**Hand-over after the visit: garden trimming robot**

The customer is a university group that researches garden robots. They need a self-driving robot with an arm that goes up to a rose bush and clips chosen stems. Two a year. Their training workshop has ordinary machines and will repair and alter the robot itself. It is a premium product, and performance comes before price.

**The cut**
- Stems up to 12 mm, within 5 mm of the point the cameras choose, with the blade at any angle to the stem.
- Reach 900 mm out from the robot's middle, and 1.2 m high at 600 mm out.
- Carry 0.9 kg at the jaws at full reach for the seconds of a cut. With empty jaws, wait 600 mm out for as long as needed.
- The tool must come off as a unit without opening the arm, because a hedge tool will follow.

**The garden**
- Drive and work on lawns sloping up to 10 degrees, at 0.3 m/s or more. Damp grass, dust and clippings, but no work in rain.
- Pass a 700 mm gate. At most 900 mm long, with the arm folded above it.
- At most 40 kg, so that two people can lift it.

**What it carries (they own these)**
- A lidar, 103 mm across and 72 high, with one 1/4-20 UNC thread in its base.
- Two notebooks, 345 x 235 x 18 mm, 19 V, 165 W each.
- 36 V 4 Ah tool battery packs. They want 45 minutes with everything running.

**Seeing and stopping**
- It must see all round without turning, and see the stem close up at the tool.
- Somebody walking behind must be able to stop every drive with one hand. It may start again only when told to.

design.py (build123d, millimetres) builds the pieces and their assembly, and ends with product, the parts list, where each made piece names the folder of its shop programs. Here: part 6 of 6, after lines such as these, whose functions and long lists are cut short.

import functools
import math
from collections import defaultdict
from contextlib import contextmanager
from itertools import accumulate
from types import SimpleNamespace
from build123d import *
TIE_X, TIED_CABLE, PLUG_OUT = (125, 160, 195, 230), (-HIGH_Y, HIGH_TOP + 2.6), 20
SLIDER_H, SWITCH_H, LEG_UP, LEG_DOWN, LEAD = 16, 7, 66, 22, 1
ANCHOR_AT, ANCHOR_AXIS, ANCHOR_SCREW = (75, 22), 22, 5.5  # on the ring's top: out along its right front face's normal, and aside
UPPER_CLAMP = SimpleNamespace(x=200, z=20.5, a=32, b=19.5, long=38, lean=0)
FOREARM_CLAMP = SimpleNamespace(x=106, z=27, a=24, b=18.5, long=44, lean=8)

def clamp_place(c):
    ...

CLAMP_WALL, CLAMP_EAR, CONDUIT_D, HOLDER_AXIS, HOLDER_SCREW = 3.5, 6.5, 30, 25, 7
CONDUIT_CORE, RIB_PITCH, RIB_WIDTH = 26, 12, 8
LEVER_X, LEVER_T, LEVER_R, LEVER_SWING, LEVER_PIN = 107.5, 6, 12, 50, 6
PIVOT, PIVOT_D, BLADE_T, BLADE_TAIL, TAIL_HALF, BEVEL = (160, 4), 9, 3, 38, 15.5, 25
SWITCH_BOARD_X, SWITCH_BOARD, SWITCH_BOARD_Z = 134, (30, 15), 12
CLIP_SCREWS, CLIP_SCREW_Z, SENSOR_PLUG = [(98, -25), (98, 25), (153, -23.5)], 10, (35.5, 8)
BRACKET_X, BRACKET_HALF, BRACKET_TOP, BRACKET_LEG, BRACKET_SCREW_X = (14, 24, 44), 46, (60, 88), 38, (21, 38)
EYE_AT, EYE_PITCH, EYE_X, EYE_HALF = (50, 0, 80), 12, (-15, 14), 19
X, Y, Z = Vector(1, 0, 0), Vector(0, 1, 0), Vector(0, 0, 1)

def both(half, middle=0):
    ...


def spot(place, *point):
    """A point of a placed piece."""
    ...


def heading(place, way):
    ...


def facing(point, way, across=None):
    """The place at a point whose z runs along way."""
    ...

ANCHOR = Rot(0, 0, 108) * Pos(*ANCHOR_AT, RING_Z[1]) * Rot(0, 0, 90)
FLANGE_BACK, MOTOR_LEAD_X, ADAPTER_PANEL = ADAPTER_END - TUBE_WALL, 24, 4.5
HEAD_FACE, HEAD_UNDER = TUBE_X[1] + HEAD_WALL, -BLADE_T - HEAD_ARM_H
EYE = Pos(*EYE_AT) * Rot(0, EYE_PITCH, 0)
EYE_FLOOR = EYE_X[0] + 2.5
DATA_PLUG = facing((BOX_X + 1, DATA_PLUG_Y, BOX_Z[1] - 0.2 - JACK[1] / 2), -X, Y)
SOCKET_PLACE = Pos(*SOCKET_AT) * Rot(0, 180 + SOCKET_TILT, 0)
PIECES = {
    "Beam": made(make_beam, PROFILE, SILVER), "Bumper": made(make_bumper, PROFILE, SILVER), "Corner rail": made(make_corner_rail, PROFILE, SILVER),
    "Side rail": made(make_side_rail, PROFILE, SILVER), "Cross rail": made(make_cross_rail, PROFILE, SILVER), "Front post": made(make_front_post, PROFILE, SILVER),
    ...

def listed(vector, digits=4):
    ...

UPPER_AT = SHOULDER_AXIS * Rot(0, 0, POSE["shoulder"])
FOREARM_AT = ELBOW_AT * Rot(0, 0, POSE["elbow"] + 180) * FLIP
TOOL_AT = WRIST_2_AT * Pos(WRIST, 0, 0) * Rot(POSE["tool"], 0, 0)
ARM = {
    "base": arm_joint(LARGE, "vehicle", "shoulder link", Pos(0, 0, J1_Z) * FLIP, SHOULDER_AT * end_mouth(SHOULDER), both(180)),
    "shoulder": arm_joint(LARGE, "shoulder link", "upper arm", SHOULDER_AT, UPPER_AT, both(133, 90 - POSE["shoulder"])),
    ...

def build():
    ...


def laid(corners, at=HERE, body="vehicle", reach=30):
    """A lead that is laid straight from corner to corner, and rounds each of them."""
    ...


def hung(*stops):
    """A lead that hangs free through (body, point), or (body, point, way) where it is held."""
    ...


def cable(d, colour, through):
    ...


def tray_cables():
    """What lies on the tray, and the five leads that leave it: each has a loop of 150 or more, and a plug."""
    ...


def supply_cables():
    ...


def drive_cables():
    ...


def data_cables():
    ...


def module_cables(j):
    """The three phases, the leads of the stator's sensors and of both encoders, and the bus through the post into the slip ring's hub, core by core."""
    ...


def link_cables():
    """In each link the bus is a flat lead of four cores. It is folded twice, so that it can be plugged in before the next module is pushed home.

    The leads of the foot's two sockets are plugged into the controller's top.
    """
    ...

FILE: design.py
def ribbed(stops):
    """The conduit's core, and a ring for each rib. Between two links, each of them carries the nearer half"""
    core, ribs = [], []
    for (body, start, way), (other, end, onward) in zip(stops, stops[1:]):
        handle = math.dist(start, end) / 3
        curve = Edge.make_bezier(start, Vector(start) + Vector(way) * handle, Vector(end) - Vector(onward) * handle, end)
        count = round(curve.length / RIB_PITCH)
        at = lambda k: [body if k < count // 2 else other, listed(curve @ (k / count)), listed(curve % (k / count))]
        core += [[body, start, way], *map(at, range(2, count - 1, 2) if body == other else [k + 0.5 for k in range(1, count - 1)])]
        ribs += [cable(CONDUIT_D, "black", [at(k + share) for share in both(RIB_WIDTH / RIB_PITCH / 2, 0.5)]) for k in range(count)]
    return [cable(CONDUIT_CORE, "black", core + stops[-1:]), *ribs]


def tool_cables():
    """The ribbed conduit, and the leads that hang from its end."""
    held = lambda body, at, c, x: (body, spot(at * clamp_place(c), x, 0, c.b + 1 + CLAMP_WALL + HOLDER_AXIS), heading(at * clamp_place(c), X))
    plug = lambda at, length, side=0: ("tool", spot(TOOL_AT * at, side, 0, length), heading(TOOL_AT * at, -Z))
    end, link, upper, fore = held("forearm", FOREARM_AT, FOREARM_CLAMP, 5 * RIB_PITCH), "shoulder link", "upper arm", "forearm"
    anchored = [("vehicle", spot(ANCHOR, x, 0, ANCHOR_AXIS), heading(ANCHOR, X)) for x in both(RIB_PITCH)]
    conduit = hung(*anchored, ("vehicle", (-78, 14, 388)), ("vehicle", (-48, -48, 384)), (link, (14, -58, 386)), (link, (66, -24, 412)),
                   (upper, (80, 22, 468)), held(upper, UPPER_AT, UPPER_CLAMP, -12), held(upper, UPPER_AT, UPPER_CLAMP, 12), (upper, (66, 172, 645)), (upper, (2, 112, 646)), (upper, (-62, 48, 578)), (upper, (-150, 66, 522)),
                   (fore, (-172, 172, 556)), (fore, (-126, 258, 628)), (fore, (-66, 306, 650)), held(fore, FOREARM_AT, FOREARM_CLAMP, -RIB_PITCH), end)
    beside = lambda x: (fore, end[1] + (x, 0, 0), end[2])
    sensor = plug(facing((HEAD_FACE + 1, *SENSOR_PLUG), -X), 24)
    return [*ribbed(conduit),
            cable(5, "#2aa4e8", hung(beside(-4), (fore, (-28, 270, 496)), (fore, (34, 214, 492)), (fore, (36, 186, 474)), ("wrist 1", (-50, 228, 452)), ("wrist 1", (-88, 296, 424)), ("wrist 2", (-66, 345, 366)),
                                     ("wrist 2", (-10, 345, 304)), ("wrist 2", (50, 345, 336)), ("tool", (96, 348, 420)), ("tool", (66, 340, 488)), plug(DATA_PLUG, PLUG_OUT))),
            cable(5, "black", hung(beside(4), (fore, (-6, 338, 502)), (fore, (70, 364, 508)), ("wrist 1", (162, 432, 416)), ("wrist 2", (124, 424, 304)), ("tool", (22, 350, 272)), plug(SOCKET_PLACE, 52, 2))),
            cable(4, "white", hung((*sensor[:2], -sensor[2]), *[("tool", spot(TOOL_AT, *p)) for p in ((56, 45, -12), (12, 34, -84), (-18, 13, -126))], plug(SOCKET_PLACE, 52, -2.5))),
            cable(3, "red", laid([spot(SOCKET_PLACE, 0, 0, -9), (MOTOR_LEAD_X, 0, -43), (MOTOR_LEAD_X, 0, -34), (MOTOR_LEAD_X, 0, -21.5)], TOOL_AT, "tool")),
            cable(1.6, "white", laid([(HEAD_FACE + 7, *SENSOR_PLUG), (HEAD_FACE + 13, *SENSOR_PLUG), (HEAD_FACE + 13, 25.5, 8), (SWITCH_BOARD_X + 5, 25.5, 8), (SWITCH_BOARD_X + 5, 12, 8),
                                     (SWITCH_BOARD_X + 1, 5.4, 10), (SWITCH_BOARD_X + 0.9, 5.4, SWITCH_BOARD_Z + 5)], TOOL_AT, "tool")),
            cable(0.5, "white", laid([(BRACKET_X[0] - 2, 0, 75.5), (BRACKET_X[1] + 2, 0, 75.5), *[spot(EYE, x, 0, -4.5) for x in (EYE_X[0] - 4, EYE_FLOOR + 5)]], TOOL_AT, "tool"))]


def cables():
    return tray_cables() + supply_cables() + drive_cables() + data_cables() + [lead for j in ARM.values() for lead in module_cables(j)] + link_cables() + tool_cables()


if __name__ == "__main__":
    bench = build()
    assembly = Compound(children=[
        *bench.copies("Beam"),  # Beam
        *bench.copies("Left shoulder shell"),  # Left shoulder shell
        *bench.copies("Bumper"),  # Bumper
        *bench.copies("Corner rail"),  # Corner rail
        *bench.copies("Side rail"),  # Side rail
        *bench.copies("Cross rail"),  # Cross rail
        *bench.copies("Front post"),  # Front post
        *bench.copies("Upper cross rail"),  # Upper cross rail
        *bench.copies("Upper side rail"),  # Upper side rail
        *bench.copies("Tail post"),  # Tail post
        *bench.copies("Tail rail"),  # Tail rail
        *bench.copies("Stay"),  # Stay
        *bench.copies("Ring post"),  # Ring post
        *bench.copies("Leg brace"),  # Leg brace
        *bench.copies("Slot nut"),  # Slot nut
        *bench.copies("Cross dowel"),  # Cross dowel
        *bench.copies("Corner plate"),  # Corner plate
        *bench.copies("Gusset"),  # Gusset
        *bench.copies("Arm plate"),  # Arm plate
        *bench.copies("Deck"),  # Deck
        *bench.copies("Deck step"),  # Deck step
        *bench.copies("Castor plate"),  # Castor plate
        *bench.copies("Lower shelf"),  # Lower shelf
        *bench.copies("Upper shelf"),  # Upper shelf
        *bench.copies("Tail plate"),  # Tail plate
        *bench.copies("Castor block"),  # Castor block
        *bench.copies("Shelf riser"),  # Shelf riser
        *bench.copies("Handle"),  # Handle
        *bench.copies("Stop switch"),  # Stop switch
        *bench.copies("Stop bar"),  # Stop bar
        *bench.copies("Reset switch"),  # Reset switch
        *bench.copies("Reset button"),  # Reset button
        *bench.copies("Reset nut"),  # Reset nut
        *bench.copies("Cable tie"),  # Cable tie
        *bench.copies("IMU plate"),  # IMU plate
        *bench.copies("IMU"),  # IMU
        *bench.copies("Notebook"),  # Notebook
        *bench.copies("Notebook pad"),  # Notebook pad
        *bench.copies("Mini PC"),  # Mini PC
        *bench.copies("Router"),  # Router
        *bench.copies("Yellow plug"),  # Yellow plug
        *bench.copies("Red plug"),  # Red plug
        *bench.copies("Blue plug"),  # Blue plug
        *bench.copies("White plug"),  # White plug
        *bench.copies("USB plug"),  # USB plug
        *bench.copies("Black power plug"),  # Black power plug
        *bench.copies("White power plug"),  # White power plug
        *bench.copies("Lid strip"),  # Lid strip
        *bench.copies("Lidar junction box"),  # Lidar junction box
        *bench.copies("Lidar"),  # Lidar
        *bench.copies("Lidar window"),  # Lidar window
        *bench.copies("Lidar screw"),  # Lidar screw
        *bench.copies("Lidar cap"),  # Lidar cap
        *bench.copies("Prism pin"),  # Prism pin
        *bench.copies("Camera ring"),  # Camera ring
        *bench.copies("Right shoulder shell"),  # Right shoulder shell
        *bench.copies("FPGA box"),  # FPGA box
        *bench.copies("Stereo camera"),  # Stereo camera
        *bench.copies("FPGA board"),  # FPGA board
        *bench.copies("Heat bridge"),  # Heat bridge
        *bench.copies("Bridge pad"),  # Bridge pad
        *bench.copies("Front tub"),  # Front tub
        *bench.copies("Rear tub"),  # Rear tub
        *bench.copies("Tub lid"),  # Tub lid
        *bench.copies("Upper arm shell"),  # Upper arm shell
        *bench.copies("Nose"),  # Nose
        *bench.copies("Nose window"),  # Nose window
        *bench.copies("Battery holder"),  # Battery holder
        *bench.copies("Battery contact"),  # Battery contact
        *bench.copies("Battery"),  # Battery
        *bench.copies("Battery bumper"),  # Battery bumper
        *bench.copies("Tray"),  # Tray
        *bench.copies("Power board"),  # Power board
        *bench.copies("Power board spacer"),  # Power board spacer
        *bench.copies("Ideal diode"),  # Ideal diode
        *bench.copies("Front lid"),  # Front lid
        *bench.copies("Lid grommet"),  # Lid grommet
        *bench.copies("Adapter grommet"),  # Adapter grommet
        *bench.copies("Distribution block"),  # Distribution block
        *bench.copies("Main switch"),  # Main switch
        *bench.copies("Main switch knob"),  # Main switch knob
        *bench.copies("Fan"),  # Fan
        *bench.copies("Fan filter"),  # Fan filter
        *bench.copies("Brake chopper"),  # Brake chopper
        *bench.copies("Brake resistor"),  # Brake resistor
        *bench.copies("Drive converter"),  # Drive converter
        *bench.copies("Notebook converter"),  # Notebook converter
        *bench.copies("Sensor converter"),  # Sensor converter
        *bench.copies("Wheel driver"),  # Wheel driver
        *bench.copies("Leg driver"),  # Leg driver
        *bench.copies("Clipper driver"),  # Clipper driver
        *bench.copies("Drive housing"),  # Drive housing
        *bench.copies("Drive wheel"),  # Drive wheel
        *bench.copies("Left forearm shell"),  # Left forearm shell
        *bench.copies("Wheel cover"),  # Wheel cover
        *bench.copies("Wheel gearmotor"),  # Wheel gearmotor
        *bench.copies("Wheel shaft"),  # Wheel shaft
        *bench.copies("Washer M3"),  # Washer M3
        *bench.copies("Washer M4"),  # Washer M4
        *bench.copies("Washer M12"),  # Washer M12
        *bench.copies("Wide washer M5"),  # Wide washer M5
        *bench.copies("Castor mount"),  # Castor mount
        *bench.copies("Castor fork"),  # Castor fork
        *bench.copies("Castor wheel"),  # Castor wheel
        *bench.copies("Castor tyre"),  # Castor tyre
        *bench.copies("Leg tube"),  # Leg tube
        *bench.copies("Leg end block"),  # Leg end block
        *bench.copies("Leg sleeve"),  # Leg sleeve
        *bench.copies("Leg rod"),  # Leg rod
        *bench.copies("Leg foot"),  # Leg foot
        *bench.copies("Leg slider"),  # Leg slider
        *bench.copies("Leg plate"),  # Leg plate
        *bench.copies("Leg cap"),  # Leg cap
        *bench.copies("Leg gear"),  # Leg gear
        *bench.copies("Lead screw"),  # Lead screw
        *bench.copies("Lead nut"),  # Lead nut
        *bench.copies("Leg motor"),  # Leg motor
        *bench.copies("Leg motor shaft"),  # Leg motor shaft
        *bench.copies("Limit switch"),  # Limit switch
        *bench.copies("Limit switch leaf"),  # Limit switch leaf
        *bench.copies("Leg gland"),  # Leg gland
        *bench.copies("Leg cable bush"),  # Leg cable bush
        *bench.copies("Leg bearing inner ring"),  # Leg bearing inner ring
        *bench.copies("Leg bearing outer ring"),  # Leg bearing outer ring
        *bench.copies("Left outrigger"),  # Left outrigger
        *bench.copies("Right outrigger"),  # Right outrigger
        *bench.copies("Left brace foot"),  # Left brace foot
        *bench.copies("Right brace foot"),  # Right brace foot
        *bench.copies("Left brace head"),  # Left brace head
        *bench.copies("Right brace head"),  # Right brace head
        *bench.copies("Leg wedge"),  # Leg wedge
        *bench.copies("Leg cleat"),  # Leg cleat
        *bench.copies("Large housing"),  # Large housing
        *bench.copies("Right forearm shell"),  # Right forearm shell
        *bench.copies("Large bearing retainer"),  # Large bearing retainer
        *bench.copies("Large output flange"),  # Large output flange
        *bench.copies("Large clamp disc"),  # Large clamp disc
        *bench.copies("Large motor case"),  # Large motor case
        *bench.copies("Large centre post"),  # Large centre post
        *bench.copies("Large rotor shaft"),  # Large rotor shaft
        *bench.copies("Large joint ring"),  # Large joint ring
        *bench.copies("Large circular spline"),  # Large circular spline
        *bench.copies("Large flexspline"),  # Large flexspline
        *bench.copies("Large wave generator"),  # Large wave generator
        *bench.copies("Large stator"),  # Large stator
        *bench.copies("Large rotor magnet"),  # Large rotor magnet
        *bench.copies("Large seal"),  # Large seal
        *bench.copies("Large roller bearing inner ring"),  # Large roller bearing inner ring
        *bench.copies("Large roller bearing outer ring"),  # Large roller bearing outer ring
        *bench.copies("Small housing"),  # Small housing
        *bench.copies("Small bearing retainer"),  # Small bearing retainer
        *bench.copies("Small output flange"),  # Small output flange
        *bench.copies("Small clamp disc"),  # Small clamp disc
        *bench.copies("Small motor case"),  # Small motor case
        *bench.copies("Small centre post"),  # Small centre post
        *bench.copies("Small rotor shaft"),  # Small rotor shaft
        *bench.copies("Small joint ring"),  # Small joint ring
        *bench.copies("Small circular spline"),  # Small circular spline
        *bench.copies("Small flexspline"),  # Small flexspline
        *bench.copies("Small wave generator"),  # Small wave generator
        *bench.copies("Small stator"),  # Small stator
        *bench.copies("Small rotor magnet"),  # Small rotor magnet
        *bench.copies("Small seal"),  # Small seal
        *bench.copies("Small roller bearing inner ring"),  # Small roller bearing inner ring
        *bench.copies("Small roller bearing outer ring"),  # Small roller bearing outer ring
        *bench.copies("Rotor bearing inner ring"),  # Rotor bearing inner ring
        *bench.copies("Rotor bearing outer ring"),  # Rotor bearing outer ring
        *bench.copies("Motor encoder ring"),  # Motor encoder ring
        *bench.copies("Motor encoder head"),  # Motor encoder head
        *bench.copies("Output encoder ring"),  # Output encoder ring
        *bench.copies("Output encoder head"),  # Output encoder head
        *bench.copies("Slip ring hub"),  # Slip ring hub
        *bench.copies("Slip ring case"),  # Slip ring case
        *bench.copies("Lead bush"),  # Lead bush
        *bench.copies("Board spacer"),  # Board spacer
        *bench.copies("Joint board"),  # Joint board
        *bench.copies("Arm base"),  # Arm base
        *bench.copies("Foot shell"),  # Foot shell
        *bench.copies("Left wrist shell"),  # Left wrist shell
        *bench.copies("Arm controller"),  # Arm controller
        *bench.copies("Arm supply socket"),  # Arm supply socket
        *bench.copies("Arm USB socket"),  # Arm USB socket
        *bench.copies("Arm supply plug"),  # Arm supply plug
        *bench.copies("Arm USB plug"),  # Arm USB plug
        *bench.copies("Upper clamp half"),  # Upper clamp half
        *bench.copies("Forearm clamp half"),  # Forearm clamp half
        *bench.copies("Conduit holder"),  # Conduit holder
        *bench.copies("Conduit anchor"),  # Conduit anchor
        *bench.copies("Tool adapter"),  # Tool adapter
        *bench.copies("Tool tube"),  # Tool tube
        *bench.copies("Clipper head"),  # Clipper head
        *bench.copies("Clipper lever"),  # Clipper lever
        *bench.copies("Pivot bush"),  # Pivot bush
        *bench.copies("Lever pin"),  # Lever pin
        *bench.copies("Tail yoke"),  # Tail yoke
        *bench.copies("Blade"),  # Blade
        *bench.copies("Counter blade"),  # Counter blade
        *bench.copies("Clipper stator"),  # Clipper stator
        *bench.copies("Clipper rotor"),  # Clipper rotor
        *bench.copies("Clipper coupling"),  # Clipper coupling
        *bench.copies("Needle bearing"),  # Needle bearing
        *bench.copies("Clipper gearbox"),  # Clipper gearbox
        *bench.copies("Gearbox input"),  # Gearbox input
        *bench.copies("Gearbox output"),  # Gearbox output
        *bench.copies("Lever magnet"),  # Lever magnet
        *bench.copies("Switch board"),  # Switch board
        *bench.copies("Upper clipper cover"),  # Upper clipper cover
        *bench.copies("Lower clipper cover"),  # Lower clipper cover
        *bench.copies("Sensor plug"),  # Sensor plug
        *bench.copies("Camera bracket"),  # Camera bracket
        *bench.copies("Camera housing"),  # Camera housing
        *bench.copies("Camera box"),  # Camera box
        *bench.copies("Right cheek"),  # Right cheek
        *bench.copies("Left cheek"),  # Left cheek
        *bench.copies("Camera window"),  # Camera window
        *bench.copies("Tool cameras"),  # Tool cameras
        *bench.copies("Tool FPGA board"),  # Tool FPGA board
        *bench.copies("Network jack"),  # Network jack
        *bench.copies("Connector pod"),  # Connector pod
        *bench.copies("Tool ring"),  # Tool ring
        *bench.copies("Slide barrel"),  # Slide barrel
        *bench.copies("Heat spreader"),  # Heat spreader
        *bench.copies("Anchor cap"),  # Anchor cap
        *bench.copies("Conduit grip"),  # Conduit grip
        *bench.copies("Grip cap"),  # Grip cap
        *bench.copies("Ring window"),  # Ring window
        *bench.copies("Right wrist shell"),  # Right wrist shell
        *bench.copies("Chip pad"),  # Chip pad
        *bench.copies("Saddle pad"),  # Saddle pad
        *bench.copies("Spreader spacer"),  # Spreader spacer
        *bench.copies("Tool socket"),  # Tool socket
        *bench.copies("Tool socket nut"),  # Tool socket nut
        *bench.copies("Insert M4x8"),  # Insert M4x8
        *bench.copies("Insert M5x10"),  # Insert M5x10
        *bench.copies("Button screw M5x16"),  # Button screw M5x16
        *bench.copies("Lock nut M5"),  # Lock nut M5
        *bench.copies("Button screw M4x30"),  # Button screw M4x30
        *bench.copies("Lock nut M4"),  # Lock nut M4
        *bench.copies("Tapping screw 2.9x9.5"),  # Tapping screw 2.9x9.5
        *bench.copies("Tapping screw 3.5x13"),  # Tapping screw 3.5x13
        *bench.copies("Button screw M4x45"),  # Button screw M4x45
        *bench.copies("Lock nut M12"),  # Lock nut M12
        *bench.copies("Button screw M4x16"),  # Button screw M4x16
        *bench.copies("Cap screw M3x5"),  # Cap screw M3x5
        *bench.copies("Tapping screw 3.5x9.5"),  # Tapping screw 3.5x9.5
        *bench.copies("Button screw M5x25"),  # Button screw M5x25
        *bench.copies("Button screw M5x30"),  # Button screw M5x30
        *bench.copies("Button screw M5x35"),  # Button screw M5x35
        *bench.copies("Button screw M4x10"),  # Button screw M4x10
        *bench.copies("Button screw M4x8"),  # Button screw M4x8
        *bench.copies("Button screw M4x12"),  # Button screw M4x12
        *bench.copies("Tapping screw 3.5x16"),  # Tapping screw 3.5x16
        *bench.copies("Button screw M5x12"),  # Button screw M5x12
        *bench.copies("Nut M5"),  # Nut M5
        *bench.copies("Cap screw M6x50"),  # Cap screw M6x50
        *bench.copies("Lock nut M6"),  # Lock nut M6
        *bench.copies("Sunk screw M2x12"),  # Sunk screw M2x12
        *bench.copies("Set screw M3x5"),  # Set screw M3x5
        *bench.copies("Tie rod M3x190"),  # Tie rod M3x190
        *bench.copies("Nut M3"),  # Nut M3
        *bench.copies("Sunk screw M5x16"),  # Sunk screw M5x16
        *bench.copies("Sunk screw M5x20"),  # Sunk screw M5x20
        *bench.copies("Sunk tapping screw 3x12"),  # Sunk tapping screw 3x12
        *bench.copies("Tapping screw 2.9x13"),  # Tapping screw 2.9x13
        *bench.copies("Tapping screw 2.2x6.5"),  # Tapping screw 2.2x6.5
        *bench.copies("Dowel 2x6"),  # Dowel 2x6
        *bench.copies("Sunk screw M3x20"),  # Sunk screw M3x20
        *bench.copies("Sunk screw M3x8"),  # Sunk screw M3x8
        *bench.copies("Sunk screw M2x5"),  # Sunk screw M2x5
        *bench.copies("Cap screw M3x10"),  # Cap screw M3x10
        *bench.copies("Cap screw M3x12"),  # Cap screw M3x12
        *bench.copies("Cap screw M2x4"),  # Cap screw M2x4
        *bench.copies("Cap screw M2x6"),  # Cap screw M2x6
        *bench.copies("Sunk screw M4x10"),  # Sunk screw M4x10
        *bench.copies("Set screw M3x4"),  # Set screw M3x4
        *bench.copies("Button screw M3x8"),  # Button screw M3x8
        *bench.copies("Button screw M3x12"),  # Button screw M3x12
        *bench.copies("Cap screw M5x16"),  # Cap screw M5x16
        *bench.copies("Sunk tapping screw 3x10"),  # Sunk tapping screw 3x10
        *bench.copies("Cap screw M2.5x8"),  # Cap screw M2.5x8
        *bench.copies("Cap screw M2.5x12"),  # Cap screw M2.5x12
        *bench.copies("Cap screw M3x8"),  # Cap screw M3x8
        *bench.copies("Sunk screw M3x30"),  # Sunk screw M3x30
        *bench.copies("Sunk screw M3x10"),  # Sunk screw M3x10
        *bench.copies("Dowel 2.5x16"),  # Dowel 2.5x16
        *bench.copies("Button screw M5x20"),  # Button screw M5x20
        *bench.copies("Tapping screw 2.9x19"),  # Tapping screw 2.9x19
        *bench.copies("Cap screw M3x16"),  # Cap screw M3x16
        *bench.copies("Tapping screw 2.2x16"),  # Tapping screw 2.2x16
        *bench.copies("Sunk tapping screw 3x25"),  # Sunk tapping screw 3x25
        *bench.copies("Cap screw M2.5x6"),  # Cap screw M2.5x6
    ])
    LEGS = [f"{end} {hand} leg" for end in ("front", "rear") for hand in ("left", "right")]
    AT_STEM = {"base": 10, "shoulder": 8, "elbow": 20, "forearm roll": 0, "wrist bend": 28, "tool roll": 15}
    product = {
        "name": "TrimBot2020 garden robot with rose clipper",
        "yearly": 2,
        "pieces": {name: PIECES[name][1] for name in bench.places},
        "bodies": dict(bench.bodies),
        # Between metal faces "glue" is retaining compound; an insert's "press" is setting it in hot, a plug's is its latch or its socket's springs
        "joins": bench.joins,
        "joints": bench.joints,
        "couples": bench.couples,
        "loops": bench.loops,
        "bends": bench.bends,
        "drives": bench.drives,
        # Stretched level it holds 23 with the clipper alone and 32 with the payload too; the elbow then holds 14.6, and the wrist 4.8 (rated 3.6, peak 7).
        "tools": [{"on": "Counter blade-1", "at": listed(spot(TOOL_AT, PIVOT[0] + 30, PIVOT[1], 0)), "payload_kg": 0.9}],
        "rolls": {"along": [-1, 0, 0], "wheels": [["left wheel", "Drive wheel-1"], ["right wheel", "Drive wheel-2"], ["left castor wheel", "Castor tyre-1"], ["right castor wheel", "Castor tyre-2"]]},
        # Rails: four 36 V 4 Ah packs, each behind an ideal diode with a 20 A fuse, meet at the main switch, which feeds the power board.
        # From its bus, each behind its fuse: the 19 V 18 A notebook converter; the 12 V 8 A converter for mini PC, router, lidar, ring FPGA and fan (0.2 A, always on);
        #   the stop loop (1 A: stop bar, reset button and the coils of K1 and K2); and, through two contacts of each relay and a soft start (7.5 A), the 24 V 10 A drive converter.
        #   Their outputs leave the tray by plugged leads to the distribution block, where the loads are connected.
        # 24 V: wheel driver (2 x 2.5 A peak), leg driver (4 x 0.6 A), arm controller (6 A) and clipper driver (3 A). The robot drives, or sets its legs,
        #   or works its arm and clipper, so 9 A is the most that it draws. The chopper burns what the wheels give back downhill (9 W), from 27 V on.
        # Stop loop: six cores from the power board to the stop bar's two contacts, and three of them on to the reset button, which alone starts the drives.
        # Stop bar, main switch or flat packs: K1 and K2 fall back, and either of them cuts the drives and puts 4.7 ohm across the 24 V rail. Every motor then brakes into it through its bridge's diodes:
        #   the stretched arm sinks at about 10 degrees a second, and the vehicle creeps at 7 cm/s on a 10 degree lawn. Neither has holding brakes; the legs lock themselves.
        # Wheel motors and their Hall sensors: wheel driver, one black lead each. Leg motors and their two limit switches: leg driver, one black lead each.
        # Arm: supply and USB come by two push-pull plugs at the foot. 24 V (cores of 0.5 mm2, plugs for 6.5 A) and RS-485 go from the controller to the first joint board, and through each post and slip ring to the next board;
        #   the elbow's motor lies in the forearm, so the upper arm's lead joins two slip rings by an in-line plug.
        #   Each board drives its own stator (red leads) and reads its two encoders, and the stator's Hall sensors and thermistor (white leads).
        # Clipper motor and the two Hall switches: clipper driver, by the black lead in the conduit and the white one from the tool socket.
        # Tool cameras: ribbon to their FPGA, which takes 48 V 0.11 A and sends its data by the blue lead from the router's Power over Ethernet port.
        # Ring cameras: ribbons to the ring FPGA, USB to the lower notebook. Lidar: interface box and router. IMU: upper notebook.
        # Both notebooks and the mini PC: router. Arm controller: USB from the lower notebook. The three drivers: USB from the mini PC.
        "cables": cables(),
        "order": bench.steps,
        "show": [
            {"move": {leg: LEG_UP for leg in LEGS}, "seconds": 0.7},
            {"move": {"roll": 250}, "seconds": 1},
            {"move": {leg: 0 for leg in LEGS}, "seconds": 0.7},
            {"move": {"base": 35, "shoulder": 32, "elbow": 45, "forearm roll": 25, "wrist bend": 55, "tool roll": -30}, "seconds": 1.2},
            {"move": AT_STEM, "seconds": 1.2},
            {"move": {**AT_STEM, "clipper": 2 * LEVER_SWING}, "seconds": 0.5},
            {"move": {**AT_STEM, "clipper": 0}, "seconds": 0.4},
            {"move": {name: 0 for name in ARM}, "seconds": 1.2},
        ],
        "spec": {"grams": 35000},
    }
